Hand-over note: visit to a garden brand that sells online

They want a four-wheel-drive robotic lawn mower for hilly, uneven gardens, 20,000 a year. Their present range comes back too often: broken in the parcel, stuck on a bank, or sent in for a flat battery.

**Garden**
- 1,500 m² mown within two days, in daylight, with no wire to bury
- Slopes to 50 %
- A 12 mm hollow under any one wheel must not leave a driven wheel hanging
- Must turn round in a strip 1.2 m wide without tearing the turf

**Cut**
- At least 160 mm wide
- 25 to 90 mm high, set from the phone

**Power**
- 20 V class battery, 1.8 h on a charge at a mean 75 W
- Their dock stays: two spring contacts meet the mower's right side 141 and 176 mm above the ground, and give 21 V, 3.5 A

**Size and care**
- At most 700 long, 520 wide and 320 high, and 25 kg
- IP45; it lives outdoors all season
- The carton must survive a 500 mm drop
- Customers change blades and battery at home with hand tools

**Safety**
- EN 50636-2-107
- Blades at rest within 2 s of a hand on the stop control, or of the mower being lifted

**Money**
- It sells at about €1,300, so the factory cost should stay under €400

**Maker**
- A garden-machinery firm with its own moulding, press, machining and assembly shops, and regular suppliers of castings, forgings, extrusions, sintered and rubber parts, tube work, blow moulding, springs, heat treatment, plating and electronics

---

**What a 50 % bank asks of the wheels**

I budget 22.5 kg, or 221 N. A 50 % slope is 26.6°, so the mower pulls back with 221 × 0.447 = 99 N. Rolling in grass, taken as 15 % of the 197 N on the wheels, adds 30 N, which makes 129 N.

The rear wheels are 212 mm across. Two gearmotors of 6 N m give 2 × 6 / 0.106 = 113 N, which isn't enough alone. Two front hub motors of 1.6 N m on 144 mm tyres add 2 × 1.6 / 0.072 = 44 N. Together that is 157 N. The rear tyres carry two staggered rows of 26 lugs, because the bank also needs a grip of about 0.5.

**Turning without tearing turf**

Four fixed wheels that skid round would be cheapest. With a 342 mm wheelbase and front wheels 114 mm off centre, a turn about the rear axle moves each front wheel 72° away from its heading. That scrapes the lawn. A track rod can't set the two wheels 72° in opposite directions either. So each front wheel has its own steering motor and ±90° of range, and the rear wheels turn against each other. The nose sweeps a radius of about 0.5 m.

If one front tyre carries 110 N, with a grip of 0.8 and a mean arm of 18 mm, twisting it takes 1.6 N m. A 0.8 N m worm gearmotor through 16 and 48 teeth gives 2.4 N m, or about 2.2 after losses, at 60°/s. The worm holds the angle without a brake.

**Hollows, and knowing when it is lifted**

A rocking front axle would follow the ground, but it would take the steering motors outside the sealed body. Instead each kingpin slides 15 mm down through its bushes and its steering gear. When both legs drop, magnets on them leave their sensors, and that is also the lift signal. A dropped wheel presses with its leg's weight only, an estimated 2.5 kg.

A side force of 88 N at the ground bends the kingpin with 88 × 0.17 = 15 N m. In the 18 mm spigot with its 11 mm bore that is 30 MPa. The bushes' middles are only 19.5 mm apart, so the lower one takes about 900 N, or 3.7 MPa on 20 × 12 mm. With the bushes so close, 0.1 mm of give in their seats moves the tyre's foot by 1 mm. The front carrier and the forks are therefore die-cast A380, with oiled bronze bushes and turned stainless kingpins.

**Rear drives**

Each gearmotor lies across the body behind a PA6-GF30 housing with two 6001 bearings. On a climb one wheel may carry 110 N, 25.5 mm outside the outer bearing. That makes 2.8 N m, or 17 MPa in the 12 mm shaft. A die-cast zinc hub with a 20 mm hexagon drives the moulded rim, because a flat on the shaft would cut into plastic.

**A cutter that rises and gives way**

A disc with three free blades reaches 90 mm out, so it cuts 180 mm wide. A stiff bar blade would pass every stone's blow to the shaft; these fold back. At 3,000 rpm the tips run at 28 m/s, and 80 W gives 0.25 N m.

Vertical guides for the height would have to slide among wet clippings. Two parallel arms, 76 mm long, only turn on pins. A worm gearmotor and an M8 screw move a nut 40 mm, which carries the cut from 20 to 100 mm in about 19 s. The deck's estimated 1.4 kg asks about 33 N of the nut, against 180 N available. The upper arm merely lies on the lift lever, so the deck can float up over a mound. Its rails are deeper over the notches that take the deck's fall back, which matters in a dropped carton.

**One dry body under a separate shell**

Tub and lid are PP-GF30 with a one-piece silicone seal. Lip seals, O-rings, grommets and gaskets close the other openings, and a membrane vent evens the pressure. Hood, skirt and trim are ASA, which keeps its colour in sunlight without paint.

A floating shell with bump sensors would add mounts and boards. The cost aim decides for a rigid shell, with bumps read from the wheel motors' currents. It also keeps die-cast aluminium to the front legs and their carrier, and gives five sensing places the same Hall board.

**How 20,000 a year shapes the pieces**

- Mouldings have mostly 2.5 to 3.5 mm walls, drafted faces and bosses for thread-forming screws. Slides are kept to pieces with side holes or hooks.
- Bearing and bush seats are bored after moulding or casting, because drafted seats can't hold a bearing true.
- Blades are blanked from 420 steel, hardened and ground. Pivot pins are headed.
- Tyres are pressed EPDM, stretched onto their wheels.
- Gaskets are die-cut, and the heat sink is sawn from an extrusion.

Motors, bearings, shaft seals, magnets, cells, camera, satellite receiver, computer and key switch are bought.

**Energy, sight and wiring**

Ten 21700 cells, five in series and two in parallel, hold 18 V × 8 Ah = 144 Wh. At 75 W that lasts 1.9 h. A satellite receiver high under the lid, a camera and two ultrasonic sensors replace the wire.

Each front motor's lead climbs through the hollow kingpin, so steering only twists it. The cutter's lead swings beside the arms. Leads to the top half have slack, so that it can be lifted and unplugged.

The stop button holds two magnets over two sensors. A press, a lost magnet or a broken wire opens the motor relay.

**Assembly and service**

The tub takes the lift motor, front carrier and guards first, then the cutter and front legs from below, the rear drives from the sides, and the main board. The top half is built aside, plugged in and held by twelve screws from below. Rear wheels, battery and disc come last.

The battery comes down after four screws, on a loop of its lead, and is then unplugged. Each blade has one screw. A front motor unplugs at its fork, but a rear motor means lifting the top half.

**Check against the brief**

- **1,500 m² in two days:** met on paper. 0.18 m × 0.5 m/s is 324 m²/h; at 80 % use that takes 5.8 h of mowing and three recharges of about 3 h.
- **50 % slope:** pull not shown. The motors could give 157 N against 129 N, but near this slope the front wheels carry little more than their legs' weight, about 44 N. At a grip of 0.5 they push with some 22 N of the 99 N, which leaves 77 N to the rear wheels, all that their own grip then allows. With some 23 N of guessed rolling drag on them, that takes 100 N of their motors' 113 N. That drag has to be measured, and the rear gearmotors' rating settled by it. Grip is to be tested too, above all on wet grass. Above about 28° (an estimate) both front legs slide out on the lawn, so the controller tells a climb from a lift by tilt and motor current. A lifted nose could fool it, so the disc stops in both cases; only the wheels drive on. A 50 % bank is just 1.4° short of that angle, so whether the legs stay in and the disc goes on cutting there is to be tested. If not, the battery, now 75 mm behind the rear axle, must move forward.
- **12 mm hollow:** met. A front wheel drops up to 15 mm; a rear hollow asks only 7 mm of a front leg.
- **1.2 m strip:** met, about 1.0 m. Turf wear is to be tested.
- **Cut:** met, 180 mm wide and 20 to 100 mm high, motor-driven. The computer has Wi-Fi and Bluetooth, but the phone's app has still to be written.
- **1.8 h at 75 W, 20 V class:** met on paper with new cells only. Full cells last 1.9 h at that draw, but five of them in series need all of the dock's 21 V. A plain diode behind the contacts would take about 0.4 V, or 0.08 V a cell, which costs a tenth of the charge and leaves 1.7 h. So an ideal-diode circuit stands there, a MOSFET with its controller. It takes about 0.02 V, or 0.004 V a cell, which costs some 0.5 % of the charge: 144 Wh × 0.995 / 75 W = 1.9 h. The circuit is to be tested on the dock. The need is 1.8 × 75 = 135 Wh, so ageing or cold that takes 6 % uses up the margin; cells of more than 4 Ah have to be found.
- **Dock:** met, with contacts at 141 and 176 mm on the right.
- **Size and mass:** met, about 630 × 468 × 283 mm and 22.5 kg, which leaves 70 mm of length and 2.5 kg for the bumper and load sensors.
- **IP45, a season outdoors and carton drop:** to be tested. The carton has yet to be designed, with cushions that take 22.5 × 9.81 × 0.5 = 110 J. After a battery change the seal depends on the customer's four screws.
- **Blades and battery at home:** met with a hex key and a screwdriver, but the blade screws need fresh threadlocker each time. Forgetting it could throw a blade, so spare blades come with new, ready-coated screws.
- **2 s stop:** missed when only the tail or one side is lifted; otherwise to be tested. An estimated 0.15 kg disc needs 0.00042 kg m² × 314 / 0.25 = 0.5 s, before the rotor's share. A lift by the tail alone leaves weight on the front legs, so there the tilt reading has to stop the disc. But a 50 % descent reads like a rear axle held 0.15 m up, so a load sensor at each rear wheel must do it; its mounting has to be worked out. A lift by one side leaves weight on the other front leg and reads like mowing across the bank, so it needs the same sensors.
- **EN 50636-2-107:** missed. Bump sensing by current is the weakest point. The nose needs a sprung bumper with switches, which eats into the rigid shell's saving; its springs, travel and wiring have to be worked out. A guard on one side alone would leave the cutter open towards the other rear wheel, so left and right each have one, mirrored. The stop on lifting is missed as above; all else in the standard is to be tested.
- **€400:** not costed; every piece has to be priced before release. The rigid shell, moulded drive housings and shared Hall board serve it; the bumper, load sensors, second guard and ideal-diode circuit work against it.

**Still to be worked out**

The bumper, the rear load sensors and the carton are not in the model that follows. All three hold up release.

design.py (build123d, millimetres) builds the pieces and their assembly, and ends with product, the parts list, where each made piece names the folder of its shop programs. Its other words: bodies: what moves as one, the first standing still; joins: how the copies of a body hold; joints: a tree, each at 0 in the pose drawn; stops: copies that meet at the end of a range; loops: pins that close a linkage; couples: gears, screws, belts and cables; rolls: how it runs on the floor; springs: their two ends; cables: drawn only; order: each copy with the way it comes from, and how far; show: about six seconds of the product at work; along: threaded on before the wire is fixed; yearly: how many are made in a year; spec: the ratings, loads, sizes and flows of such a product; drives: what moves each axis; tools: tool points with their payload. Part 1 of 5:

FILE: design.py
"""Four-wheel-drive robotic lawn mower: x forward, y left, z up, origin on the lawn under the rear axle."""
import math
from functools import cache

from build123d import *


# Outlines are lists of corners (u, v) or (u, v, radius); a "half" is the side with v >= 0, from back to front.

# ---- Mouldings and their screws
DRAFT, RIB_DRAFT = 1, 0.5
CASE_WALL, SHELL_WALL, TRIM_WALL, RIB = 3.5, 3, 2.5, 2
BOSS, PILOT, CLEAR, HEAD_ROOM, GRIP = 8.5, 3.3, 4.6, 9.5, 11.5  # for 4.2 thread-forming screws
SMALL_BOSS, SMALL_PILOT, SMALL_CLEAR = 6, 2.3, 3.3  # for 2.9 thread-forming screws
GROMMET_HOLE, GROMMET_D, GROMMET_BARB, GROMMET_LIP, WIRE_R = 12, 17, 14.5, 2, 2.6
POWER_CABLE, HUB_CABLE, MOTOR_CABLE, WIRE, KEY_WIRE, SENSOR_WIRE, CABLE_BEND = 5, 4, 3.2, 2.5, 1.6, 1.2, 3.2  # diameters; radius of a bend in diameters
MAGNET_D, MAGNET_H = 8, 4  # south pole toward its sensor, which is on within 8 and off beyond 11.2
SEAT, SHORT_PILOT = 4.6, 9  # the thickest that a screw passes, so that two diameters of it grip; the pilot that it then needs
PRESS, BOND = 0.1, 0.2  # interference of a part pressed into a moulded seat; play of one that is bonded

# ---- Axes
REAR_R, REAR_Y = 106, 191
FRONT_R, FRONT_X, FRONT_Y = 72, 342, 114
STEER_RANGE, WHEEL_DROP = 90, 15  # each front leg slides down into a hollow, and both do when the mower is lifted
SPINDLE_X, CUT_R, CUT_LOW, CUT_HIGH = 197, 90, 20, 100
ARM, ARM_DROOP, ARM_GAP, PIVOT_X, PIVOT_Z = 76, 35, 61, 50, 101  # parallel arms of the lift
NUT_REACH = 32  # from the arms' pivots to the lift screw
DECK_PIN_X = PIVOT_X + ARM * math.cos(math.radians(ARM_DROOP))
DECK_PIN_Z = PIVOT_Z - ARM * math.sin(math.radians(ARM_DROOP))
ARM_RISE = math.degrees(math.asin((DECK_PIN_Z + CUT_HIGH - CUT_LOW - PIVOT_Z) / ARM))
NUT_X, NUT_Z = PIVOT_X + NUT_REACH, PIVOT_Z + ARM_GAP - NUT_REACH * math.tan(math.radians(ARM_DROOP))
NUT_STROKE = NUT_REACH * (math.tan(math.radians(ARM_DROOP)) + math.tan(math.radians(ARM_RISE)))

# ---- Tub
FLOOR_Z, MID_FLOOR_Z, FRONT_FLOOR_Z, RIM_Z, WELL_Z = 66, 141, 168, 188, 208
TUB_REAR, TUB_HALF = -119, 132
SEAL_HALF = [(TUB_REAR, TUB_HALF, 12), (235, TUB_HALF, 30), (275, 149, 30), (378, 149, 20), (402, 122, 20)]
TUB_PLAN_HALF = [(-110, 45, 8), (TUB_REAR, 52, 8), *SEAL_HALF]
TUB_SIDE = [(-150, FLOOR_Z), (22, FLOOR_Z, 8), (35, 79, 8), (37, MID_FLOOR_Z, 3), (228, MID_FLOOR_Z, 8), (236, FRONT_FLOOR_Z, 3), (440, FRONT_FLOOR_Z), (440, 320), (-150, 320)]
WELL_HALF = [(38, 57, 8), (259, 57, 20)]
GROOVE_Y, GROOVE_TOP = 78, 119
GROOVE_HALF = [(-135, 13), (-105, 7, 4)]
FLUTE_Y, FLUTE_HALF = 112, [(-135, 14), (-114, 2, 1.5)]
FLOOR_POCKET, FLOOR_POCKET_AT, FLOOR_POCKET_TOP = (26, 19, 2), (-42, 107), 73
BONDED_SEAL = (4.1, 7, 1)  # for M4: its lip, its ring, its thickness
SEAL_OUT, SEAL_W, SEAL_H, SEAL_GROOVE, SEAL_SQUEEZE = 1.5, 4, 4, 4.8, 1
LID_SCREWS_HALF = [(-130, 50), (-130, 118), (62, 143), (212, 143), (295, 160), (413, 62)]  # in reach from below with the wheels on, once the rear bar is pulled off
PAD_Y = 138  # the face that a drive housing is screwed to
PAD_HALF = [(-110, 26, 5), (-99, 37, 5), (20, 37, 5), (32, 25, 5)]
HOUSING_SCREWS = [(x, s * v) for x, v in ((-99, 25), (23, 28)) for s in (1, -1)]
SCRAPER_Z, SCRAPER_SCREWS = 161, (-80, -56)
BACKING, BACKING_Y = (9, 6, 1), 125.8  # ribs inside the wall keep the pilots of these screws blind
PANEL_SCREW_Y, BAR_Z = 28, 134
BATTERY_X, BATTERY_HATCH = -75, (56, 124, 8)
COVER_SCREWS = [(x, s * 84) for x in (-91, -56) for s in (1, -1)]
BOARD_X, BOARD_Z, MAIN_BOARD_T, BOARD_T = -36, 170, 2, 1.6  # the last is that of bought boards
BOARD_TOWERS = [(x, s * 105) for x in (-88, -38) for s in (1, -1)]
BOARD_RESTS = (-85, 85)
TOWER_D, TOWER_TOP = 20, 159
BRACKET_SCREWS = [(x, s * 68) for x in (55, 95) for s in (1, -1)]
SIDE_GUARD_SCREWS = [(x, s * 117) for x in (140, 182) for s in (1, -1)]
FLOOR_GUARD_SCREWS = [(-35, -32), (-35, -84)]
VENT_AT, VENT_D = (-4, -88), 12
CUTTER_GROMMET = (75, 42, WELL_Z + CASE_WALL)
LIFT_SENSOR, SENSOR_PILOT = (176, -14, 215), 6.3

# ---- Lid
LID_EDGE_Z, LID_TOP, LID_CROWN_R, LID_LEAN, LID_SHOULDER = 182, 242, 600, 5, 20
LID_HALF = [(-141, 160, 26), (235, 160, 40), (275, 171, 40), (390, 171, 30), (425, 130, 30)]
LID_NOSE = [(-160, 170), (440, 170), (440, 203), (342, 265), (-160, 265)]
SCOOP_HALF, SCOOP_Z, SCOOP_LEAN = [(-190, 130), (-141.5, 44, 8)], 183, 13
DOME_Y, DOME_D, DOME_TOP = 102, 50, 243.5  # over the kingpins
PEG_D, PEG_R, PEG_PLAY = 4, 23, 0.6  # pegs under the domes keep the steering gears down
HOOD_POSTS = [(x, s * 56) for x in (-10, 110, 225) for s in (1, -1)]
POST_TOP = 246
REST_X, REST_Y, REST_Z, REST_STEP_Z = -47, 162, 218, 198
LID_GROMMETS = (178, 355)  # console and cowl leads
CHARGE_GROMMET, CHARGE_FLAT = (190, -100, 236), 28
KEY_AT, KEY_TURRET, KEY_BODY, KEY_BARREL, KEY_FLATS, KEY_DEPTH, KEY_REACH = (185, 68, 258), 32, 23, 19, 17, 18, 12  # the main switch
KEY_SEAL_T, KEY_SEAL_SET = 1, 0.8  # as cut, and as squeezed
RECEIVER_X, RECEIVER_Z, RECEIVER_HOLES, PATCH, PLANE_SIZE, PLANE_T = -50, 222, 52, 40, 120, 0.91
COMPUTER_X, COMPUTER_Z, COMPUTER_HOLES, PORT_X = 228, 218, (44, 84), 17
STOP_SENSOR_Z = 235.6  # the chips lie 6.4 under the magnets in the button's tail, and 16 when it is pressed

# ---- Hood and skirt
SEAM_X, SEAM_Z, SEAM_FALL, SEAM_GAP = 65, 199, 0.06, 1.5
HOOD_BACK = [(-113, 0, 262.5, 6), (-113, 50, 258, 6), (-111, 95, 249, 7), (-99, 133, 239, 7), (-78, 163, 229, 7), (-50, 182, 222, 7), (-15, 194, 218, 7), (22, 203, 215, 7), (52, 208, 205, 12)]  # x, y, z of the edge, height of its lip
SEAM_HALF = [(85, 210), (130, 211), (185, 212), (250, 212), (330, 210), (400, 202), (440, 181), (466, 135), (477, 65), (479, 0)]
HOOD_LIP, HOOD_LEAN, HOOD_OVERHANG = 14, 10, 1
CROWN_X, CROWN_Z, CROWN_FALL, CROWN_LONG, CROWN_WIDE = -88, 269, 0.04, 0.8, 0.45
SHOULDER = [(0.06, 0.25), (0.2, 0.5), (0.45, 0.76), (0.73, 0.93), (1, 1)]  # part of the way in, part of the way up
SKIRT_FOOT = [(85, 231, 53, 126), (130, 231, 53, 117), (185, 232, 54, 104), (250, 232, 54, 87), (330, 231, 55, 78), (396, 223, 55, 73), (438, 200, 55, 72), (472, 146, 63, 79), (486, 68, 73, 88), (489, 0, 75, 90)]  # x, y, z of the foot, z of the crease
SKIRT_BACK, CREASE_IN, CREASE_UP, ARCH_R = 30, 2.5, 6, 113
SKIRT_OPENING_HALF = [(10, 190), (335, 190, 150), (412, 177, 60), (452, 120, 80), (458, 30, 100)]
SKIRT_SCREWS_HALF = [(118, 199), (290, 199), (402, 189), (462, 72)]
SKIRT_RIBS = (135, 160, 185, 315, 350)
SKIRT_LUG, SKIRT_LUG_AT, SKIRT_LUG_FOOT = (26, 3, 1), (182, -230.2), 51
CONTACT_X, CONTACT_Y, CONTACT_ZS, CONTACT_L, CONTACT_H, CONTACT_T = 233, -227, (176, 141), 60, 12, 1.21
STUD_GAP, STUD_D, STUD_LS, NUT_SEATS = 36, 3, (25, 20), (-209.5, -215.9)
FIN_Z, FIN_Y = 161, -234
COMB_HALF = [(358, 224), (397, 218, 90), (437, 195, 70), (468, 143, 120), (481, 68, 200), (484, 16, 200)]
COMB_BACK_HALF = [(372, 204), (392, 199, 70), (422, 180, 50), (443, 136, 100), (450, 66, 200), (452, 0)]
COMB_RISE = [(240, 52), (178, 55, 120), (128, 67, 120), (60, 73, 200)]  # y, z of its underside
COMB_SCREWS_HALF = [(411, 203), (473, 56)]
TOOTH_PITCH, TEETH, TOOTH_TIP = 28, 10, 54

# ---- Console and cowl
CONSOLE_HALF = [(-150, 152), (-85, 148, 60), (10, 114, 150), (284, 90, 24)]
CONSOLE_FOOT, CONSOLE_LEAN, CONSOLE_TOP, CONSOLE_REAR, CONSOLE_FALL = 235, 18, 283, -110, 3
CONSOLE_ROOF_HALF = [(170, -70), (170, -16), (76, 0, 120)]  # y, and height against the top
SPOILER_HALF = [(CONSOLE_REAR, 50, 300), (-100, 122, 40), (-70, 170)]
SPOILER_ROWS = [(0, -108, 278.6, -98, 271.5), (50, -107.5, 278.6, -96, 270.5), (92, -102, 275.6, -88, 267), (122, -96, 269.6, -80, 261)]  # y, then x and z of the top and bottom edges
SPOILER_SCREW, SPOILER_SEAT = (-93, 88), 268
CONSOLE_SCREWS = [(x, s * y) for x, y in ((-48, 56), (255, 45)) for s in (1, -1)]
HOOD_OPENINGS = [(89, 138, 78), (205, 78, 34), (391, 92, 84)]  # x, length, width
BUTTON_X, BUTTON_Z, BUTTON_SWING, BUTTON_H, BUTTON_HALF_W = 88, 255.2, 10, 26, 36  # the stop button is a see-saw on the lid, and these are its pivot
BUTTON_BACK, BUTTON_FRONT, BUTTON_LEAN = 12, 66, 5  # its cap, from the pivot
TAIL_HALF, TAIL_MAGNET, TAIL_RIB_H = [(-62, 22, 6), (-22, 22, 6), (-5, BUTTON_HALF_W, 3), (24, BUTTON_HALF_W)], (-55, 15), 7
TRUNNION_D, TRUNNION_END, SADDLE, SADDLE_Y = 6, 46, (14, 3.5, 1), 38.3  # the hood shuts the saddles
SPRING_AT, SPRING_PEG, BUTTON_SEAT_Z = (28, 22), 8.8, 242.5
KEYPAD_X, KEYPAD_SIZE = 192, (60, 100, 0.8)
RAIN_X, RAIN_Y, RAIN_D = 235, 7, 4
COWL_HALF, COWL_FOOT, COWL_TOP, COWL_LEAN = [(286, 76, 14), (452, 78, 30)], 215, 268, 10
COWL_SIDE = [(270, 200), (470, 200), (470, COWL_TOP), (370, COWL_TOP, 200), (270, 266)]
COWL_SCREWS = [(x, s * 53) for x in (312, 362) for s in (1, -1)]
EYE_X, EYE_Z, CAMERA_D, SONAR_D, SONAR_Y = 452, 250, 20, 16, 29

# ---- Back of the tub
BAR_HALF_L, BAR_H, BAR_BACK, BAR_FRONT, BAR_BELLY = 113, 27, -133, -126, 4
HOOK_YS, HOOK_UP, HOOK_W, HOOK_T, HOOK_BARB, HOOK_LEDGE = (-90, 0, 90), 7.8, 8, 1.4, 0.5, 1.6
PANEL_T, APRON_HALF_W, APRON_FOOT = 3, 55, 70
SCRAPER_PLAN = [(-113, 0), (-113, 66), (-98, 69), (-98, 26), (-88, 14), (-88, 0)]
SCRAPER_H, SCRAPER_CELLS = 15, 6
COVER_HALF, COVER_Z = [(-112, 96, 12), (-42, 96, 8)], 57
COVER_TAB, COVER_SEAM_Y, COVER_SEAM = (6, 14, 1.5), 32, (1.2, 0.6)
GASKET_T, GASKET_SET, GASKET_LAND = 2, 1.3, 4  # closed-cell foam as cut, as squeezed, and its seat's width
GRID_X, GRID_Y, GRID_CELLS = (-29, 18), (-114, -60), (3, 7)
FLAP_Y, FLAP_SIDE = (-57, -9), [(-30, 63), (-24, 59.5), (2, 43), (2, 46.5), (-30, FLOOR_Z)]
GUARD_SLOT, GUARD_SLOT_X, GUARD_SLOT_YS = (3, 8, 1), -34, (-19, -45, -58, -71)
GUARD_PLAN, GUARD_FOOT, GUARD_STEP = [(119, -205, 6), (203, -205, 6), (203, -150, 6), (119, -150, 6)], 47, 104
GUARD_SIDE, GUARD_FINS = [(105, 84), (139, GUARD_FOOT, 6), (220, GUARD_FOOT), (220, 200), (105, 200)], 9

# ---- Rear drive, along its shaft from the pad
HOUSING_HALF, HOUSING_T, GUARD_RING_R = [(-114, 27, 5), (-102, 39, 5), (28, 39, 5), (40, 27, 5)], 13, 52
GEARBOX_D, GEARBOX_L, DRIVE_MOTOR_D, DRIVE_MOTOR_L, GEARBOX_PCD = 50, 48, 42, 62, 43
AXLE_D, AXLE_FLAT, HUB_AT, HUB_L, HUB_HEX, AXLE_END = 12, 10.5, 40, 19.5, 20, 77
AXLE_PLAY, AXLE_COLLAR, SLEEVE_D = 0.02, (16, 3), 17  # the nut draws hub, sleeve, inner rings and spacer against the collar
HUB_NOSE_D = 17.5  # the hub's nose passes through the rim, and takes the washer
AXLE_BEARING, AXLE_BEARINGS_AT, AXLE_SEAL_AT, AXLE_SEAL_D = (12, 17.1, 28, 8), (0.5, 23.5), 32, 30  # 6001: bore, inner ring, outside, width

# ---- Rear wheel, along its axis from its middle
TYRE_SECTION = [(87.2, -24), (97, -25, 2), (99.5, -22, 2), (99.5, -8, 1), (96, -6, 1), (96, 4, 1), (99.5, 6, 1), (99.5, 22, 2), (97, 25, 2), (88, 25), (88, 24), (83, 24), (83, 20), (86.8, 20)]  # stretched 2 % onto the rim
LUGS, LUG_ROOT, LUG_TIP, LUG_ROWS = 26, 11, 4, ((6, 24.5), (-24.5, -8))
RIM_R, RIM_ENDS, WEB_AT, RIM_RIBS, RIM_DRUM_R, RIM_KEYS = 89, (-24, 20), 6.5, 25, 55, 10
RING_R, RING_IN, RING_TOP, RING_SCREW_R = 87.5, 79, 31, 66
CAP_FACE = [(0, 29), (12, 29, 80), (30, 26), (30.5, 25), (50, 25, 110), (71, 30, 3), (77.5, 27, 1)]
CAP_CLIPS, CLIP_R, CLIP_W, CLIP_BARB = 5, 69, 8, 0.7

# ---- Front wheel and fork, from the wheel's middle: v up, w outward
FRONT_BORE, CAP_BEAD = 50.5, 0.8  # stretched 3.5 % onto the hub motor and over the cap's barb
FRONT_SECTION = [(52, -36, 0.5), (60, -36, 9), (70, -17, 40), (70, 17, 40), (60, 36, 9), (52, 36, 1), (52, 27), (48, 27), (48, 24), (FRONT_BORE, 24), (FRONT_BORE, -33), (52, -34.8)]
BLOCKS, BLOCK, BLOCK_ROWS = 20, 12, ((-21, 69.4, -22), (-7, FRONT_R - 0.2, -2), (7, FRONT_R - 0.2, 2), (21, 69.4, 22))  # w, radius, tilt
HUB_MOTOR_R, HUB_MOTOR_ENDS, HUB_FLANGE_D, HUB_PILOT_D, HUB_PCD = 52, (-26, 24), 38, 16, 28
HUB_PLUG_D, HUB_PLUG_ENDS, HUB_SOCKET_END, HUB_LEAD_AT, HUB_LEAD_V = 15, (33, 60), 42, 54, 28  # M12 connector
FORK_R, FORK_TOP, FORK_BACK, FORK_RIM, FORK_SEAT, FORK_FACE = 34, 91, 39, 56, 27, 68
CROWN_HALF_W, CROWN_UNDER, CROWN_END, FORK_BOSS_D, FORK_BOSS_TOP = 21, 75, -14, 27, 98
TUNNEL_END, WINDOW_V, WINDOW_D, CROSS_PIN = 7, 82.5, 8, (4, 10)  # the lead's way into the kingpin, and the pin that clocks and keeps it
WINDOW_BUSH, WINDOW_BUSH_ENDS = (6.4, WINDOW_D + 0.2), (9.2, 14)  # bore and outside of the sleeve that lines the window
FORK_SCREWS = [(-20, 50), (20, 50)]

# ---- Steering
KINGPIN_D, KINGPIN_PLAY, KINGPIN_BORE, KINGPIN_FLATS = 20, 0.05, 11, 17
SPIGOT_D, SPIGOT_PRESS, SPIGOT_L, SHOULDER_Z = 18, 0.03, 22, FRONT_R + FORK_BOSS_TOP  # the spigot is knurled
BUSH_D, BUSH_PRESS, BUSH_FLANGE, BUSH_L, KING_SEAL_W = 26, 0.05, (32, 3), 12, 4  # ISO 2795 sintered bushes, and the seal between them
CARRIER_FOOT, CARRIER_FLANGE, CARRIER_DECK, CARRIER_WALL, CARRIER_R, CARRIER_FLANGE_SIZE = SHOULDER_Z + BUSH_FLANGE[1], 183, 205, 3, 22, (76, 278, 10)
KING_SEAL_Z, FLATS_Z = CARRIER_FOOT + BUSH_L, CARRIER_FOOT + BUSH_L + KING_SEAL_W + WHEEL_DROP + 0.5  # the flats never come down into the seal
CARRIER_PILOT, CARRIER_RING, RING_SET, PILOT_TOP, POCKET_END = 36, (37, 2), 1.5, 208.5, 90  # round each kingpin, with its O-ring as squeezed
CARRIER_SCREWS = [(x, s * y) for x, y in ((-31, 32), (31, 32), (-31, FRONT_Y), (31, 88)) for s in (1, -1)]
STEER_STOP_ANGLE, STEER_STOP_D = 120, 6
GEAR_SEAT_Z, RING_MAGNET, RING_PLAY = 211, (16, 30, 4), 0.3  # bore, outside, height; its south pole is up, and it lands on the gear's seat
RING_Z, CLIP_GROOVE, CLIP_COLLAR = GEAR_SEAT_Z + WHEEL_DROP, (15.2, 1.1), 1.3  # DIN 471 for 16
DROP_ANGLE, DROP_SENSOR_R, DROP_HALL_X, DROP_SENSOR_Z = 135, 37, -17.5, RING_Z + 0.5  # the chip lies beside the ring while the wheel carries weight
MODULE, GEAR_TEETH, PINION_TEETH, BACKLASH, GEAR_Z, GEAR_W = 1.25, 48, 16, 0.2, 211.5, 7.5
PINION_Y, PINION_Z, PINION_W = FRONT_Y - MODULE * (GEAR_TEETH + PINION_TEETH) / 2, GEAR_Z - 0.5, 10
GEAR_MAGNET_R, GEAR_MAGNET_Z, STEER_SENSOR_X = 22, -1.5, 30
WORM_BOX, WORM_END, WORM_CAN, WORM_HOLES, WORM_SHAFT, WORM_FLAT = (46, 32, 25), 14.5, (24.4, 36), [(x, y) for x in (-25, 8) for y in (-9, 9)], 6, 5.5  # 46 x 32 worm gear motor
WORM_PILOT_HOLE = 11
SENSOR_OUTLINE, SENSOR_HOLE_Y, SENSOR_T = [(-11, -13, 2), (16, -13, 2), (16, 13, 2), (-11, 13, 2)], 8.5, 0.8
DROP_HALF = [(DROP_HALL_X - 3, 5.5, 2), (-5, 13, 2), (16, 13, 2)]

# ---- Lift and cutter
ARM_HALF_W, ARM_T, CHEEK_IN, CHEEK_T, CHEEK_R = 28, 14, 28.5, 4.2, 8
PIN_D, PIN_PLAY, PIN_HEAD, PIN_GROOVE, CLIP_SLOT_W, PIN_GRIP, PIN_TAIL = 6, 0.25, (10, 2), 5, 0.8, 65.8, 3.2
COMB_CELL, COMB_PITCH = 10, 12  # the lower arm's honeycomb
NUT_D, NUT_ENDS, NUT_HALF_W, DOWEL_D, DOWEL_L, LIFT_THREAD, LIFT_PITCH = 15, (-5.5, 10.5), 14, 5, 14, 8, 1.25
LEDGE_TOP, LEDGE_T, LEDGE_W, JOURNAL_D = NUT_Z + NUT_ENDS[0] - 0.5, 3.4, 14, 5  # the lift screw's lower bearing
GUSSET_T, GUSSET_H, GUSSET_TOE = 3, 20, 2  # under the lift bracket's plates, they carry its cheeks out to the screws
GUSSETS = [(46.5, 46.5, 68), (59, 101, 59)]  # x of the root on the cheek, then x and y of the toe
RAIL_IN, RAIL_T, ARM_RAIL_IN = NUT_HALF_W + 0.5, 4, 20.5  # the lift lever's rails, and the upper arm's outside them
ARM_WEB_X, LEVER_L, FINGER_L, NOTCH_L = 53, 46, 3, 6  # the arm only lies on the lever's two fingers, so that the deck rides up over what it meets
HUMP_TOP, HUMP_ENDS = 10, (38, 64)  # the upper arm's rails rise over their notches
CUP_R, CUP_FLOOR, CAP_Z, CUP_EARS, EAR_R, EAR_D = 33.5, 52.5, 123, 4, 36.8, 8
CUP_TOP = CAP_Z - GASKET_SET
CUTTER_D, CUTTER_L, CUTTER_PCD, SPINDLE_D, SPINDLE_FLAT = 57, 60, 42, 8, 7
LEAD_ANGLE, CAP_MAGNET = 135, (-18, -14)
DECK_FLOAT = round(ARM_DROOP + math.degrees(math.asin((DECK_PIN_Z + WELL_Z - CAP_Z - MAGNET_H - PIVOT_Z) / ARM)), 1)  # from the lowest cut up to the well's roof
SHIELD_UNDER, SHIELD_REAR, SHIELD_FRONT, SHIELD_R, SHIELD_RIM = 44.5, -87, 98, 130, 13
SHIELD_RIBS, SHIELD_RIB_R, SHIELD_GATE = (0, 28, 56, 84, 112, 140), 94, (CUP_R + 5, 0)  # on its top, from a ring that bears on the cup
DISC_R, DISC_RIM, DISC_WEB, DISC_SEAT, DISC_SCREW_R = 75, 24, 35, 30, 8.5
HUB_D, HUB_TOP, SET_SCREW_Z = 26, 44, 40.5
BLADE_R, BLADE_L, BLADE_W, BLADE_T, BLADE_EYE, BLADE_BEVEL = 64, 35, 18, 0.61, 6.4, 12
SHOULDER_D, SHOULDER_L, BLADE_HEAD, BLADE_THREAD_L = 6, 1.4, (11, 2.6), 6

# ---- Battery
CELL_D, CELL_L, CELL_PITCH, CELL_Z, STRAP_T = 21, 70, 22.5, 62.3, 0.3  # 21700 cells
CELL_CAP, CELL_RING_T = (11, 0.5), 0.3  # the plus pole stands proud, and a paper ring covers the can's rim round it
FOAM_T, FOAM_SET = 3, 2  # as cut, and as squeezed
HOLDER_D, HOLDER_H, HOLDER_ZS, CHANNEL_D, CHIMNEY_D = 24, 6, (66, 123), 7.4, 10
PACK_SIZE, PACK_FOOT, PACK_TOP, PACK_SOCKET_Y = (52, 119.5, 6), 60, 143, -CELL_PITCH / 2  # the socket's tails hang free between two bridges
BMS_SIZE = (40, 96, 4)
PACK_WIRE = 3.7  # ISO 6722 thin-wall cable of 4 mm2, from the end straps to the protection board

# ---- Main board
BOARD_HALF = [(-86, 7), (-100, 7), (-100, 112), (28, 112), (28, 16), (4, 16)]  # the battery's and the rear motors' leads come up through its notches
FUSE_PEG_AT, FUSE_PEG_D = (-77.4, 42), 2.4  # of the ATO fuse's holder
DRIVER_X, DRIVER_PITCH, DRIVER_SIZE = -38, 36, (15.9, 11, 3.5)  # five bridges under one heat sink
SINK_L, SINK_W, SINK_H, SINK_BASE, SINK_FINS, SINK_SCREW_Y = 180, 30, 22, 5, 6, 54
GAP_PAD_T, GAP_PAD_SET = 1.5, 1  # as cut, and as squeezed: the pads take up the bridges' differences in height
MINI_FIT, XH = (4.2, 1.2, 9.6, 12.8, 22.5), (2.5, 2.4, 5.75, 7, 9.8)  # pitch, length beyond the ways, width, height, height with the plug
MOTOR_SOCKET_X, SIGNAL_SOCKET_X, DROP_SOCKET_X, SENSOR_SOCKET_X, HALL_X = -10, 20, 9, 10, -8
SOCKETS = {  # kind: series, ways in a row, and the place of each
    "Motor": (MINI_FIT, 4, {name: (MOTOR_SOCKET_X, k * DRIVER_PITCH) for k, name in enumerate(("right front", "right rear", "cutter", "left rear", "left front"), -2)}),
    "Battery": (MINI_FIT, 3, {"battery": (-90, 38)}),
    "Charge": (MINI_FIT, 1, {"charge": (MOTOR_SOCKET_X, -102)}),
    "Signal": (XH, 6, {name: (SIGNAL_SOCKET_X, y) for name, y in (("left steering", 98), ("right steering", -98), ("lift", -60), ("computer", 53))}),
    "Sensor": (XH, 3, {
        **{name: (SIGNAL_SOCKET_X, y) for name, y in (("left angle", 80), ("right angle", -80), ("lift home", -42), ("left stop", 29), ("right stop", -29))},
        **{name: (DROP_SOCKET_X, y) for name, y in (("left drop", 80), ("right drop", -80))},
    }),
    "Key": (XH, 2, {"key": (-92, -28)}),
}
PORT_Z = BOARD_T + XH[2] / 2
PORTS = {  # the computer's sockets; kind: the edge (1 is its front) and the place of each
    "Signal": {"camera": (1, 0), "console": (-1, 0), "receiver": (-1, -29), "link": (-1, 29)},
    "Sensor": {"left": (1, 14.5), "right": (1, -14.5)},
}


# ---- Features that the pieces share
def both(half):
    """The whole outline from its half."""
    return [(u, -v, *r) for u, v, *r in half] + [c for c in half[::-1] if c[1]]


def across(half):
    """The whole outline from the half with u >= 0."""
    return list(half) + [(-u, v, *r) for u, v, *r in half[::-1] if u]


def oblong(length, width, radius=0, at=(0, 0)):
    return [(at[0] + a * length / 2, at[1] + b * width / 2, radius) for a, b in ((-1, -1), (1, -1), (1, 1), (-1, 1))]


def polar(radius, angle):
    return radius * math.cos(math.radians(angle)), radius * math.sin(math.radians(angle))


def slope(angle):
    return math.tan(math.radians(angle))


def pairs(half):
    return [(x, s * y) for x, y in half for s in (1, -1)]


def outline(corners, inset=0, z=0):
    """The closed wire through rounded corners, drawn inset inside them at height z."""
    if sum(a[0] * b[1] - b[0] * a[1] for a, b in zip(corners, corners[1:] + corners[:1])) < 0:
        corners = corners[::-1]
    spots, turns = [Vector(c[0], c[1], z) for c in corners], []
    for k, corner in enumerate(corners):
        come, go = (spots[k] - spots[k - 1]).normalized(), (spots[(k + 1) % len(spots)] - spots[k]).normalized()
        bend = math.atan2(come.cross(go).Z, come.dot(go))
        inward = Vector(0, 0, 1).cross(come + go).normalized()
        tip = spots[k] + inward * (inset / math.cos(bend / 2))
        if len(corner) < 3 or not corner[2] or abs(bend) < 1e-6:
            turns.append([tip])
            continue
        radius = max(corner[2] - math.copysign(1, bend) * inset, 0.3)
        leg = radius * math.tan(abs(bend) / 2)
        turns.append([tip - come * leg, tip + inward * math.copysign(radius / math.cos(bend / 2) - radius, bend), tip + go * leg])
    edges = []
    for turn, after in zip(turns, turns[1:] + turns[:1]):
        if len(turn) > 1:
            edges.append(Edge.make_three_point_arc(*turn))
        edges.append(Edge.make_line(turn[-1], after[0]))
    return Wire(edges)


def prism(corners, z0, z1, draft=DRAFT, inset=0):
    """An outline at z0, extruded to z1 and narrowing by the draft."""
    if not draft:
        return Solid.extrude(Face(outline(corners, inset, z0)), (0, 0, z1 - z0))
    return Solid.make_loft([outline(corners, inset, z0), outline(corners, inset + abs(z1 - z0) * slope(draft), z1)], ruled=True)


def cone(d, z0, z1, draft=0):
    """A round of diameter d at z0, narrowing by the draft to z1."""
    base = Plane((0, 0, z0), x_dir=(1, 0, 0), z_dir=(0, 0, z1 - z0))
    if not draft:
        return Solid.make_cylinder(d / 2, abs(z1 - z0), base)
    return Solid.make_cone(d / 2, d / 2 - abs(z1 - z0) * slope(draft), abs(z1 - z0), base)


def turned(section):
    """A section (radius, z) revolved about z."""
    return Solid.revolve(Plane.XZ * Face(outline(section)), 360, Axis.Z)


class Pad(BasePartObject):
    """Drafted extrusion of an outline."""

    def __init__(self, corners, z0, z1, draft=DRAFT, inset=0, mode=Mode.ADD):
        super().__init__(prism(corners, z0, z1, draft, inset), mode=mode)


class Wall(BasePartObject):
    """A rib that runs round inside an outline, thick at z0 and drafted on both faces."""

    def __init__(self, corners, z0, z1, thick, draft=RIB_DRAFT, inset=0, mode=Mode.ADD):
        super().__init__(prism(corners, z0, z1, draft, inset) - prism(corners, z0, z1, -draft, inset + thick), mode=mode)


class Post(BasePartObject):
    """Drafted round boss, with a bore from end to end if one is given, drafted the other way."""

    def __init__(self, d, z0, z1, draft=RIB_DRAFT, bore=0, mode=Mode.ADD):
        super().__init__(cone(d, z0, z1, draft) - cone(bore, z0, z1, -draft) if bore else cone(d, z0, z1, draft), mode=mode)


class Bore(BasePartObject):
    """Round hole from its mouth at z0 to z1, with a lead-in if one is given."""

    def __init__(self, d, z0, z1, draft=0, lead=0):
        way, end = math.copysign(lead, z1 - z0), d / 2 - abs(z1 - z0) * slope(draft)
        shape = turned([(0, z0), (d / 2 + lead, z0), (d / 2, z0 + way), (end, z1), (0, z1)]) if lead else cone(d, z0, z1, draft)
        super().__init__(shape, mode=Mode.SUBTRACT)


class Revolved(BasePartObject):
    """A section revolved about z."""

    def __init__(self, section, mode=Mode.ADD):
        super().__init__(turned(section), mode=mode)


LEFTWARD, RIGHTWARD = Location((0, 0, 0), (-90, 0, 0)), Location((0, 0, 0), (90, 0, 0))  # w along +y, -y
SIDE_VIEW, END_VIEW = Plane.XZ, Plane.YZ


def hoop(half, steps):
    """A smooth closed curve through a half's points; one that starts off the middle is closed by a line."""
    sides = []
    for s in (1, -1):
        points = [Vector(p.X, s * p.Y, p.Z) for p in half]
        start = (points[1] - points[0]) / steps[1] if half[0].Y else Vector(0, s, 0) * (half[1].Y / steps[1])
        sides.append(Edge.make_spline(points, [start, Vector(0, -s, 0) * (half[-2].Y / (steps[-1] - steps[-2]))], parameters=steps, scale=False))
    return Wire(sides + ([Edge.make_line(sides[1] @ 0, sides[0] @ 0)] if half[0].Y else []))


def skin(bands, steps):
    """The solid inside a run of lofted bands, each a list of hoops; the first and the last hoop are flat, and are capped."""
    faces = [Face(hoop(bands[0][0], steps)), Face(hoop(bands[-1][-1], steps))]
    for band in bands:
        faces += Shell.make_loft([hoop(h, steps) for h in band], ruled=len(band) == 2).faces()
    return Solid(Shell(faces)).fix()


def stepped_in(half, way):
    """A half's points moved in by way, square to its line in plan."""
    moved = []
    for k, p in enumerate(half):
        before = half[k - 1] if k else p if p.Y else Vector(half[1].X, -half[1].Y)
        after = half[k + 1] if k + 1 < len(half) else Vector(before.X, -before.Y)
        along = sum((Vector(d.X, d.Y).normalized() for d in (p - before, after - p) if d.length), Vector()).normalized()
        depth = way[k] if isinstance(way, list) else way
        moved.append(p + Vector(along.Y if k or not p.Y else 1, -along.X if p.Y else 0) * depth)
    return moved


def paces(half):
    return [sum((b - a).length for a, b in zip(half[:k], half[1 : k + 1])) for k in range(len(half))]


def seam_z(x):
    return SEAM_Z - (x - SEAM_X) * SEAM_FALL


def crown_z(x):
    return CROWN_Z - (x - CROWN_X) * CROWN_FALL


def console_z(x):
    return CONSOLE_TOP - (x - CONSOLE_REAR) * slope(CONSOLE_FALL)


def comb_z(y):
    (y0, z0, *_), (y1, z1, *_) = next(((a, b) for a, b in zip(COMB_RISE, COMB_RISE[1:]) if abs(y) >= b[0]), (COMB_RISE[-1], (0, COMB_RISE[-1][1])))
    return z0 + (z1 - z0) * (abs(y) - y0) / (y1 - y0)


# ---- Shell
HOOD_EDGE = [Vector(*p[:3]) for p in HOOD_BACK] + stepped_in([Vector(x, y, seam_z(x) + SEAM_GAP) for x, y in [HOOD_BACK[-1][:2], *SEAM_HALF]], -HOOD_OVERHANG)[1:]
HOOD_STEPS = paces(HOOD_EDGE)


def hood_bands(depth):
    """The hood's lip and shoulder, depth under its outer face."""
    lips = [p[3] for p in HOOD_BACK] + [HOOD_LIP] * len(SEAM_HALF)
    lip = [p + Vector(0, 0, h) for p, h in zip(stepped_in(HOOD_EDGE, [h * slope(HOOD_LEAN) for h in lips]), lips)]
    crown = [Vector(x := CROWN_X + (p.X - HOOD_EDGE[0].X) * CROWN_LONG, p.Y * CROWN_WIDE, crown_z(x) - depth) for p in HOOD_EDGE]
    climbs = [math.atan2((c.Z + depth - p.Z) * SHOULDER[0][1], math.hypot(c.X - p.X, c.Y - p.Y) * SHOULDER[0][0]) for p, c in zip(lip, crown)]
    lip = [p - Vector(0, 0, depth * math.tan((math.pi / 2 - a) / 2)) for p, a in zip(stepped_in(lip, depth), climbs)]
    shoulder = [[Vector(p.X + (c.X - p.X) * a, p.Y + (c.Y - p.Y) * a, p.Z + (c.Z - p.Z) * b) for p, c in zip(lip, crown)] for a, b in SHOULDER]
    return [[stepped_in(HOOD_EDGE, depth), lip], [lip, *shoulder]]


def hollow(outer, inner, steps):
    """The wall between two sets of bands."""
    return skin([band[::-1] for band in outer[::-1]] + [[outer[0][0], inner[0][0]]] + inner, steps)


def filled(bands, steps, z):
    """All that lies under a set of bands, down to z."""
    return skin([[[Vector(p.X, p.Y, z) for p in bands[0][0]], bands[0][0]], *bands], steps)


@cache
def under_hood(depth):
    return filled(hood_bands(depth), HOOD_STEPS, MID_FLOOR_Z)


def make_hood():
    with BuildPart() as bosses:
        for x, y in pairs(SKIRT_SCREWS_HALF):
            with Locations((x, y)):
                Post(BOSS, seam_z(x) + 0.5, CROWN_Z, -RIB_DRAFT, bore=PILOT)
        with Locations(*pairs([(REST_X, REST_Y)])):
            Post(BOSS, REST_Z, CROWN_Z, -RIB_DRAFT, bore=4)
        add(under_hood(CASE_WALL / 2), mode=Mode.INTERSECT)
    with BuildPart() as hood:
        add(hollow(hood_bands(0), hood_bands(CASE_WALL), HOOD_STEPS))
        add(bosses.part)
        for x, y in HOOD_POSTS:  # wells for the screws into the lid
            with Locations((x, y)):
                Post(HEAD_ROOM + 2 * TRIM_WALL, POST_TOP, crown_z(x) - 1, -DRAFT)
                Bore(HEAD_ROOM, POST_TOP + SHELL_WALL, CROWN_Z + 1, -DRAFT)
        with Locations(*HOOD_POSTS):
            Bore(CLEAR, POST_TOP, POST_TOP + SHELL_WALL)
        for x, y in CONSOLE_SCREWS:
            with Locations((x, y, crown_z(x) + 0.5)):
                Post(BOSS, 0, -GRIP)
                Bore(PILOT, 0, -GRIP, RIB_DRAFT)
        for x, y in COWL_SCREWS:
            with Locations((x, y, crown_z(x) + 0.5)):
                Post(BOSS + 1, 0, -SEAT)
                Bore(CLEAR, 0, -SEAT)
        for x, length, width in HOOD_OPENINGS:
            Pad(oblong(length, width, 8, (x, 0)), 220, CROWN_Z + 1, 0, mode=Mode.SUBTRACT)
        with Locations(KEY_AT[:2]):
            Bore(KEY_TURRET + 2, LID_TOP, CROWN_Z)
    return hood.part


SKIRT_EDGE = [Vector(SKIRT_BACK, *SKIRT_FOOT[0][1:3])] + [Vector(*p[:3]) for p in SKIRT_FOOT]
SKIRT_STEPS = paces(SKIRT_EDGE)


def skirt_bands(depth):
    """The skirt's foot band, crease and flank, depth under its outer face."""
    rises = [p[3] - p[2] for p in SKIRT_FOOT[:1] + SKIRT_FOOT]
    low = [p + Vector(0, 0, h) for p, h in zip(stepped_in(SKIRT_EDGE, [h * slope(1.5) for h in rises]), rises)]
    high = [p + Vector(0, 0, CREASE_UP) for p in stepped_in(low, CREASE_IN)]
    top = stepped_in([Vector(x, y) for x, y in [(SKIRT_BACK + 8, SEAM_HALF[0][1]), *SEAM_HALF]], depth)
    hoops = [stepped_in(h, depth) for h in (SKIRT_EDGE, low, high)] + [[Vector(p.X, p.Y, seam_z(p.X) - depth) for p in top]]
    return [[a, b] for a, b in zip(hoops, hoops[1:])]


@cache
def inside_skirt(depth):
    return filled(skirt_bands(depth), SKIRT_STEPS, 0)


def wheel_arch():
    with BuildPart() as arch:
        with BuildSketch(SIDE_VIEW):
            with BuildLine():
                CenterArc((0, REAR_R), ARCH_R, 3, 87)
                Polyline((0, REAR_R + ARCH_R), (0, 0), (ARCH_R + 14, 0), (ARCH_R + 14, 52))
                RadiusArc((ARCH_R + 14, 52), (ARCH_R + 1.5, 64), 13)
                Line((ARCH_R + 1.5, 64), Vector(polar(ARCH_R, 3)) + (0, REAR_R))
            make_face()
        extrude(amount=300, both=True)
    return arch.part


STUDS = [(CONTACT_X + s * STUD_GAP / 2, z, seat) for z, seat in zip(CONTACT_ZS, NUT_SEATS) for s in (1, -1)]
COMB_BOSSES = [(x, y, comb_z(y) + SHELL_WALL + 0.5) for x, y in pairs(COMB_SCREWS_HALF)]
CONTACT_OUTLINE = oblong(CONTACT_L, CONTACT_H, CONTACT_H / 2 - 0.5)


def make_skirt():
    with BuildPart() as ribs:
        for x in SKIRT_RIBS:
            with Locations((x, 0)):
                Pad(oblong(CASE_WALL, 480), seam_z(x), 64, RIB_DRAFT)
        with Locations(END_VIEW):
            Pad(across([(229, 55), (203, 200)]), 100, 400, 0, mode=Mode.SUBTRACT)
        with Locations(*COMB_BOSSES):  # each on a web from the wall
            Post(BOSS, GRIP, 0)
            Pad(oblong(24, CASE_WALL, 0, (12, 0)), GRIP, 0.5, RIB_DRAFT)
            Bore(PILOT, 0, GRIP)
        for x, z, seat in STUDS:  # flat seats for the nuts
            Pad(oblong(7, 20, 0, (x, seat - 10)), z - 4, z + 30, 0)
        add(inside_skirt(CASE_WALL / 2), mode=Mode.INTERSECT)
    with BuildPart() as contact_pads:
        for z in CONTACT_ZS:
            with Locations(SIDE_VIEW * Location((CONTACT_X, z, -CONTACT_Y))):
                Wall(CONTACT_OUTLINE, 0, -22, RIB, -DRAFT, inset=-1)
                with GridLocations(STUD_GAP, 0, 2, 1):  # the studs clamp the contact onto these
                    Pad(oblong(SMALL_BOSS, CONTACT_H), 0, -22, -DRAFT)
        with Locations(SIDE_VIEW * Location((CONTACT_X, FIN_Z))):
            Pad(oblong(CONTACT_L + 8, 3.6), 205, -FIN_Y, 1.2)
        add(inside_skirt(CASE_WALL / 2), mode=Mode.SUBTRACT)
    with BuildPart() as skirt:
        add(hollow(skirt_bands(0), skirt_bands(CASE_WALL), SKIRT_STEPS))
        add(wheel_arch(), mode=Mode.SUBTRACT)
        Pad(both(SKIRT_OPENING_HALF), 150, 220, 0, mode=Mode.SUBTRACT)
        add(ribs.part)
        add(contact_pads.part)
        Pad(oblong(*SKIRT_LUG, SKIRT_LUG_AT), SKIRT_LUG_FOOT + 4, SKIRT_LUG_FOOT, 3)
        for x, y in pairs(SKIRT_SCREWS_HALF):
            with Locations((x, y, seam_z(x) + 0.5)):
                Post(BOSS + 1, 0, -SEAT)
                Bore(CLEAR, 0, -SEAT)
        with Locations(*[SIDE_VIEW * Location((x, z)) for x, z, _ in STUDS]):
            Bore(SMALL_CLEAR, 200, 230)
    return skirt.part


def comb_layer(low, high):
    """The comb's arched sheet between two heights over its underside."""
    under, over = ([(y, z + h, *r) for y, z, *r in across(COMB_RISE)] for h in (low, high))
    return END_VIEW * prism(under + over[::-1], 300, 540, 0)


def make_front_comb():
    with BuildPart() as comb:
        Pad(both(COMB_HALF) + both(COMB_BACK_HALF)[::-1], 40, 90, 0)
        add(comb_layer(0, SHELL_WALL), mode=Mode.INTERSECT)
        for k in range(TEETH):
            y = (k - (TEETH - 1) / 2) * TOOTH_PITCH
            x, root = 475 - 10 * (y / 126) ** 2, comb_z(y) + 1.5
            loft([Face(outline(oblong(23, 4.4, 1, (x - 8.5, y)), z=root)), Face(outline(oblong(12, 2.4, 1, (x - 4, y)), z=TOOTH_TIP))], ruled=True)
        with Locations(*COMB_BOSSES):
            Post(BOSS, 0, -4)
            Bore(CLEAR, 0, -4)
    return comb.part


def make_charging_contact():
    with BuildPart() as contact:
        Pad(CONTACT_OUTLINE, 0, CONTACT_T, 0)
        with GridLocations(STUD_GAP, 0, 2, 1):
            Hole(STUD_D / 2)
    return contact.part


CONSOLE_PLANE = Location((CONSOLE_REAR, 0, CONSOLE_TOP), (0, CONSOLE_FALL, 0))
BUTTON_OUTLINE = both([(BUTTON_BACK, BUTTON_HALF_W, 10), (BUTTON_FRONT, BUTTON_HALF_W, 10)])
BUTTON_FACE = both([(BUTTON_BACK + 1, BUTTON_HALF_W - 1, 9), (BUTTON_FRONT - BUTTON_LEAN, BUTTON_HALF_W - 1, 9)])


@cache
def console_body(depth):
    with BuildPart() as body:
        Pad(both(CONSOLE_HALF), CONSOLE_FOOT, CONSOLE_TOP + 5, CONSOLE_LEAN, inset=depth)
        with Locations(CONSOLE_PLANE * END_VIEW.location):
            Pad(across(CONSOLE_ROOF_HALF), -60, 420, 0, inset=depth, mode=Mode.INTERSECT)
    return body.part


def make_console():
    with BuildPart() as bosses:
        with Locations(*pairs([SPOILER_SCREW])):
            Post(SMALL_BOSS, SPOILER_SEAT + RIB, CONSOLE_TOP + 2, -RIB_DRAFT, bore=SMALL_PILOT)
        for x, y in CONSOLE_SCREWS:
            with Locations((x, y)):
                Post(HEAD_ROOM + 2 * RIB, crown_z(x) + 0.5, CONSOLE_TOP, -DRAFT)
        add(console_body(SHELL_WALL / 2), mode=Mode.INTERSECT)
    with BuildPart() as console:
        add(console_body(0))
        add(console_body(SHELL_WALL), mode=Mode.SUBTRACT)
        Pad(both([*SPOILER_HALF, (300, 170)]), CONSOLE_FOOT - 1, CONSOLE_TOP + 6, RIB_DRAFT, mode=Mode.INTERSECT)
        add(Pos(0, 0, 0.3) * under_hood(0), mode=Mode.SUBTRACT)
        add(bosses.part)
        with Locations((BUTTON_X, 0)):
            Pad(BUTTON_OUTLINE, BUTTON_Z, CONSOLE_TOP, 0, inset=-0.6, mode=Mode.SUBTRACT)
        with Locations(KEY_AT):
            Bore(KEY_BARREL + 2, 0, 2 * KEY_REACH)
        for x, y in CONSOLE_SCREWS:
            with Locations((x, y, crown_z(x) + 0.5)):
                Bore(HEAD_ROOM, SHELL_WALL, 20, -DRAFT)
                Bore(CLEAR, 0, SHELL_WALL)
        with Locations(*pairs([(RAIN_X, RAIN_Y)])):
            Post(BOSS + 1, console_z(RAIN_X) + 0.5, console_z(RAIN_X) - 7)
            Bore(RAIN_D - PRESS, console_z(RAIN_X) + 0.5, console_z(RAIN_X) - 7)
        with Locations((LID_GROMMETS[0], 0)):
            Bore(GROMMET_HOLE, CROWN_Z - 15, CONSOLE_TOP)  # for the keypad's tail
    return console.part


def spoiler_sheet(low, high, beyond=0):
    """The slanted sheet under the spoiler, between two heights over its outer face, and carried on beyond its edges."""
    sections = []
    for y, x0, z0, x1, z1 in [(-r[0], *r[1:]) for r in SPOILER_ROWS[:0:-1]] + SPOILER_ROWS:
        top, foot = Vector(x0, y, z0), Vector(x1, y, z1)
        more = (foot - top).normalized() * beyond
        sections.append(Wire.make_polygon([p + Vector(0, 0, h) for p, h in ((top - more, low), (foot + more, low), (foot + more, high), (top - more, high))]))
    return Solid.make_loft(sections)


def make_spoiler_back():
    with BuildPart() as back:
        add(spoiler_sheet(-1.5, 1))
        with Locations(*pairs([SPOILER_SCREW])):
            Post(BOSS + 1.5, SPOILER_SEAT + RIB, SPOILER_SEAT - 2.4)
            Post(BOSS + 1.5, SPOILER_SEAT + RIB, SPOILER_SEAT + 6.5)
            Bore(SMALL_BOSS + 0.4, SPOILER_SEAT, SPOILER_SEAT - 5, -DRAFT)
            Bore(SMALL_BOSS + 0.4, SPOILER_SEAT + RIB, SPOILER_SEAT + 12, -DRAFT)
            Bore(SMALL_CLEAR, SPOILER_SEAT, SPOILER_SEAT + RIB)
    return back.part


def button_cap(depth):
    """The cap's room, depth inside its outer face; its front leans back, to swing within the console's window."""
    return Solid.make_loft([outline(BUTTON_OUTLINE, depth), outline(BUTTON_FACE, depth, BUTTON_H - depth)], ruled=True)


def make_stop_button():
    """About its pivot. The magnets rest on the lid over their sensors, and a press lifts them away."""
    (tail_x, tail_y), foot, under = TAIL_MAGNET, BUTTON_SEAT_Z - BUTTON_Z, BUTTON_H - TRIM_WALL
    with BuildPart() as button:
        add(button_cap(0))
        fillet(button.faces().sort_by(Axis.Z)[-1].edges(), 3)
        Pad(both(TAIL_HALF), 0, TRIM_WALL, 3, inset=0.2)
        with Locations(*pairs([((tail_x + BUTTON_BACK + RIB) / 2, tail_y)])):
            Pad(oblong(BUTTON_BACK + RIB - tail_x, RIB), 0.5, -TAIL_RIB_H)
        add(button_cap(TRIM_WALL), mode=Mode.SUBTRACT)
        with Locations(LEFTWARD, RIGHTWARD):
            Post(TRUNNION_D, BUTTON_HALF_W - 8, TRUNNION_END, 0)
        with Locations(*pairs([SPRING_AT])):
            Post(SPRING_PEG, under + 0.5, under - 8, DRAFT, bore=SPRING_PEG - 2 * RIB)
        with Locations(*pairs([TAIL_MAGNET])):
            Post(MAGNET_D + 4.5, 0.5, foot, DRAFT)
            Bore(MAGNET_D + BOND, foot, foot + MAGNET_H + 0.3, lead=0.4)
            Bore(MAGNET_D - 1.5, foot, 0, DRAFT)
    return button.part


EYES = [(0, CAMERA_D), (SONAR_Y, SONAR_D), (-SONAR_Y, SONAR_D)]


@cache
def cowl_body(depth):
    with BuildPart() as body:
        Pad(both(COWL_HALF), COWL_FOOT, COWL_TOP + 2, COWL_LEAN, inset=depth)
        with Locations(SIDE_VIEW):
            Pad(COWL_SIDE, -100, 100, 0, inset=depth, mode=Mode.INTERSECT)
    return body.part


def make_camera_cowl():
    with BuildPart() as collars:
        for y, d in EYES:
            with Locations(END_VIEW * Location((y, EYE_Z))):
                Post(d + 2 * TRIM_WALL, EYE_X, EYE_X - 14, -DRAFT)
        add(cowl_body(SHELL_WALL / 2), mode=Mode.SUBTRACT)
    with BuildPart() as bosses:
        for x, y in COWL_SCREWS:
            with Locations((x, y)):
                Post(BOSS, crown_z(x) + 0.5, COWL_TOP, -RIB_DRAFT, bore=PILOT)
        add(cowl_body(SHELL_WALL / 2), mode=Mode.INTERSECT)
    with BuildPart() as cowl:
        add(cowl_body(0))
        add(cowl_body(SHELL_WALL), mode=Mode.SUBTRACT)
        add(Pos(0, 0, 0.3) * under_hood(0), mode=Mode.SUBTRACT)
        add([collars.part, bosses.part])
        for y, d in EYES:
            with Locations(END_VIEW * Location((y, EYE_Z))):
                Bore(d + BOND, EYE_X, EYE_X - 16, lead=0.4)
    return cowl.part

# ---- Chassis
HATCH = oblong(*BATTERY_HATCH, (BATTERY_X, 0))
PADS = [Location((0, PAD_Y, REAR_R)) * LEFTWARD, Location((0, -PAD_Y, REAR_R)) * RIGHTWARD]
STEERING_AXES = pairs([(FRONT_X, FRONT_Y)])
LIFT_SEAT = Location((NUT_X, 0, WELL_Z + CASE_WALL), (0, 180, 0))
COMPUTER_SCREWS = [(COMPUTER_X + x, y) for x, y, _ in oblong(*COMPUTER_HOLES)]


def well(depth):
    return prism(both(WELL_HALF), MID_FLOOR_Z - 8, WELL_Z + depth, inset=-depth)


@cache
def tub_body(depth, top):
    """The tub's room, depth inside its outer face and up to top."""
    with BuildPart() as body:
        Pad(both(TUB_PLAN_HALF), top, FLOOR_Z - 1, inset=depth - (top - RIM_Z) * slope(DRAFT))
        with Locations(SIDE_VIEW):
            Pad(TUB_SIDE, -200, 200, 0, inset=depth, mode=Mode.INTERSECT)
        with Locations(*pairs([(0, GROOVE_Y)])):
            Pad(both(GROOVE_HALF), FLOOR_Z - 2, GROOVE_TOP + depth, inset=-depth, mode=Mode.SUBTRACT)
        with Locations(*pairs([(0, FLUTE_Y)])):
            Pad(both(FLUTE_HALF), FLOOR_Z - 2, GROOVE_TOP + depth, inset=-depth, mode=Mode.SUBTRACT)
        with Locations(*pairs([FLOOR_POCKET_AT])):
            Pad(oblong(*FLOOR_POCKET), FLOOR_Z - 1, FLOOR_POCKET_TOP + depth, inset=-depth, mode=Mode.SUBTRACT)
        with Locations(*BOARD_TOWERS):
            Post(TOWER_D + 2 * (depth - CASE_WALL), FLOOR_Z - 1, TOWER_TOP - CASE_WALL + depth, 1.2, mode=Mode.SUBTRACT)
        add(well(depth), mode=Mode.SUBTRACT)
    return body.part


def make_tub():
    floor, mid_floor, front_floor, roof = (z + CASE_WALL for z in (FLOOR_Z, MID_FLOOR_Z, FRONT_FLOOR_Z, WELL_Z))
    wall_at = TUB_HALF - 3 - PAD_Y
    with BuildPart() as backing:
        for x, z in [(x, REAR_R + v) for x, v in HOUSING_SCREWS if v > 0] + [(x, SCRAPER_Z) for x in SCRAPER_SCREWS]:
            with Locations(*pairs([(x, BACKING_Y + BACKING[1] / 2)])):
                Pad(oblong(*BACKING), FLOOR_Z, z + BOSS / 2, RIB_DRAFT)
        add(tub_body(CASE_WALL / 2, RIM_Z), mode=Mode.INTERSECT)
    with BuildPart() as tub:
        add(tub_body(0, RIM_Z))
        Pad(both(LID_HALF), RIM_Z, RIM_Z - CASE_WALL, inset=CASE_WALL + 1)
        Pad(both(WELL_HALF), RIM_Z - 10, roof, inset=(RIM_Z - 2 - MID_FLOOR_Z) * slope(DRAFT) - CASE_WALL - 0.5)
        add(well(0), mode=Mode.SUBTRACT)
        add(tub_body(CASE_WALL, LID_TOP), mode=Mode.SUBTRACT)
        # the seal's groove
        for inset in (SEAL_GROOVE / 2 - SEAL_OUT, -SEAL_GROOVE / 2 - SEAL_OUT - RIB):
            Wall(both(SEAL_HALF), RIM_Z, RIM_Z + SEAL_H + 1, RIB, inset=inset)
        with Locations(*pairs(LID_SCREWS_HALF)):
            Bore(CLEAR, RIM_Z - CASE_WALL, RIM_Z)
        # seats of the drive housings and scrapers
        add(backing.part)
        with Locations(*PADS):
            Wall(both(PAD_HALF), 0, wall_at, RIB, -DRAFT)
            Post(GEARBOX_D + 13, 0, wall_at, -DRAFT)
            with Locations(*HOUSING_SCREWS):
                Post(BOSS, 0, wall_at, -DRAFT)
                Bore(PILOT, 0, -SHORT_PILOT)
            Bore(GEARBOX_D + 7.6, 0, -2.3)
            Bore(GEARBOX_D + 0.6, -2.3, -14, lead=0.5)
        with Locations(*[Location((x, s * PAD_Y, SCRAPER_Z)) * way for x in SCRAPER_SCREWS for s, way in ((1, LEFTWARD), (-1, RIGHTWARD))]):
            Post(BOSS, 0, wall_at + 1, -DRAFT)
            for size in ((SCRAPER_H, RIB + 0.4), (RIB + 0.4, SCRAPER_H)):
                Pad(oblong(*size), 0, wall_at + 1, -DRAFT)
            Bore(PILOT, 0, -SHORT_PILOT)
        with Locations(*[END_VIEW * Location((s * PANEL_SCREW_Y, BAR_Z, TUB_REAR)) for s in (1, -1)]):
            Post(BOSS, 0, GRIP, -DRAFT)
            Bore(PILOT, 0, GRIP)
        # blind bosses for screws from below
        for z, places in ((FLOOR_Z, COVER_SCREWS + FLOOR_GUARD_SCREWS), (MID_FLOOR_Z, BRACKET_SCREWS + SIDE_GUARD_SCREWS)):
            with Locations(*places):
                Post(BOSS, z + 1, z + GRIP + RIB)
                Bore(PILOT, z, z + GRIP)
        Pad(HATCH, FLOOR_Z - 1, floor + 1, 0, mode=Mode.SUBTRACT)
        with Locations(VENT_AT):
            Bore(VENT_D, floor, FLOOR_Z)
        # board supports
        with Locations(*BOARD_TOWERS):
            Post(SMALL_BOSS + 1, TOWER_TOP - 1, BOARD_Z)
            Bore(SMALL_PILOT, BOARD_Z, TOWER_TOP)
        with Locations(*[(29, y) for y in BOARD_RESTS]):
            Pad(oblong(11, 3, 1), 77, BOARD_Z, 0.3)
        with Locations(*[(LIFT_SENSOR[0], LIFT_SENSOR[1] + s * SENSOR_HOLE_Y) for s in (1, -1)]):
            Post(SMALL_BOSS, roof - 1, LIFT_SENSOR[2])
            Post(SMALL_BOSS, WELL_Z + 1, WELL_Z - 1.2)
            Bore(SMALL_PILOT, LIFT_SENSOR[2], LIFT_SENSOR[2] - SENSOR_PILOT)
        # lift motor and leads
        with Locations(LIFT_SEAT):
            Bore(WORM_PILOT_HOLE, 0, CASE_WALL)
            with Locations(*WORM_HOLES):
                Post(SMALL_BOSS, 1, -GASKET_SET)  # stops the gasket's squeeze
                Bore(SMALL_CLEAR, -GASKET_SET, CASE_WALL)
        with Locations(CUTTER_GROMMET):
            Bore(GROMMET_HOLE, 0, -CASE_WALL)
        # front carrier
        with Locations(*STEERING_AXES):
            Post(CARRIER_PILOT + 10, front_floor - 1, CARRIER_FLANGE)
            Bore(CARRIER_PILOT + 0.5, CARRIER_FLANGE, FRONT_FLOOR_Z, RIB_DRAFT)
            Bore(CARRIER_RING[0] + 2.5 * CARRIER_RING[1], CARRIER_FLANGE, CARRIER_FLANGE - RING_SET)
        with Locations(*[(FRONT_X + x, y) for x, y in CARRIER_SCREWS]):
            Post(BOSS, front_floor - 1, CARRIER_FLANGE)
            Bore(PILOT, CARRIER_FLANGE, front_floor - 1)
        # floor ribs
        for x in (120, 165):
            with Locations(*pairs([(x, 94.5)])):
                Pad(oblong(RIB + 0.4, 71), mid_floor - 1, mid_floor + 12, RIB_DRAFT)
        for x in (272, 292):
            Pad(oblong(RIB + 0.4, 250, 1, (x, 0)), front_floor - 1, front_floor + 9, RIB_DRAFT)
    return tub.part


def make_lid_seal():
    with BuildPart() as seal:
        Wall(both(SEAL_HALF), 0, SEAL_H, SEAL_W, 2, inset=-SEAL_OUT - SEAL_W / 2)
    return seal.part
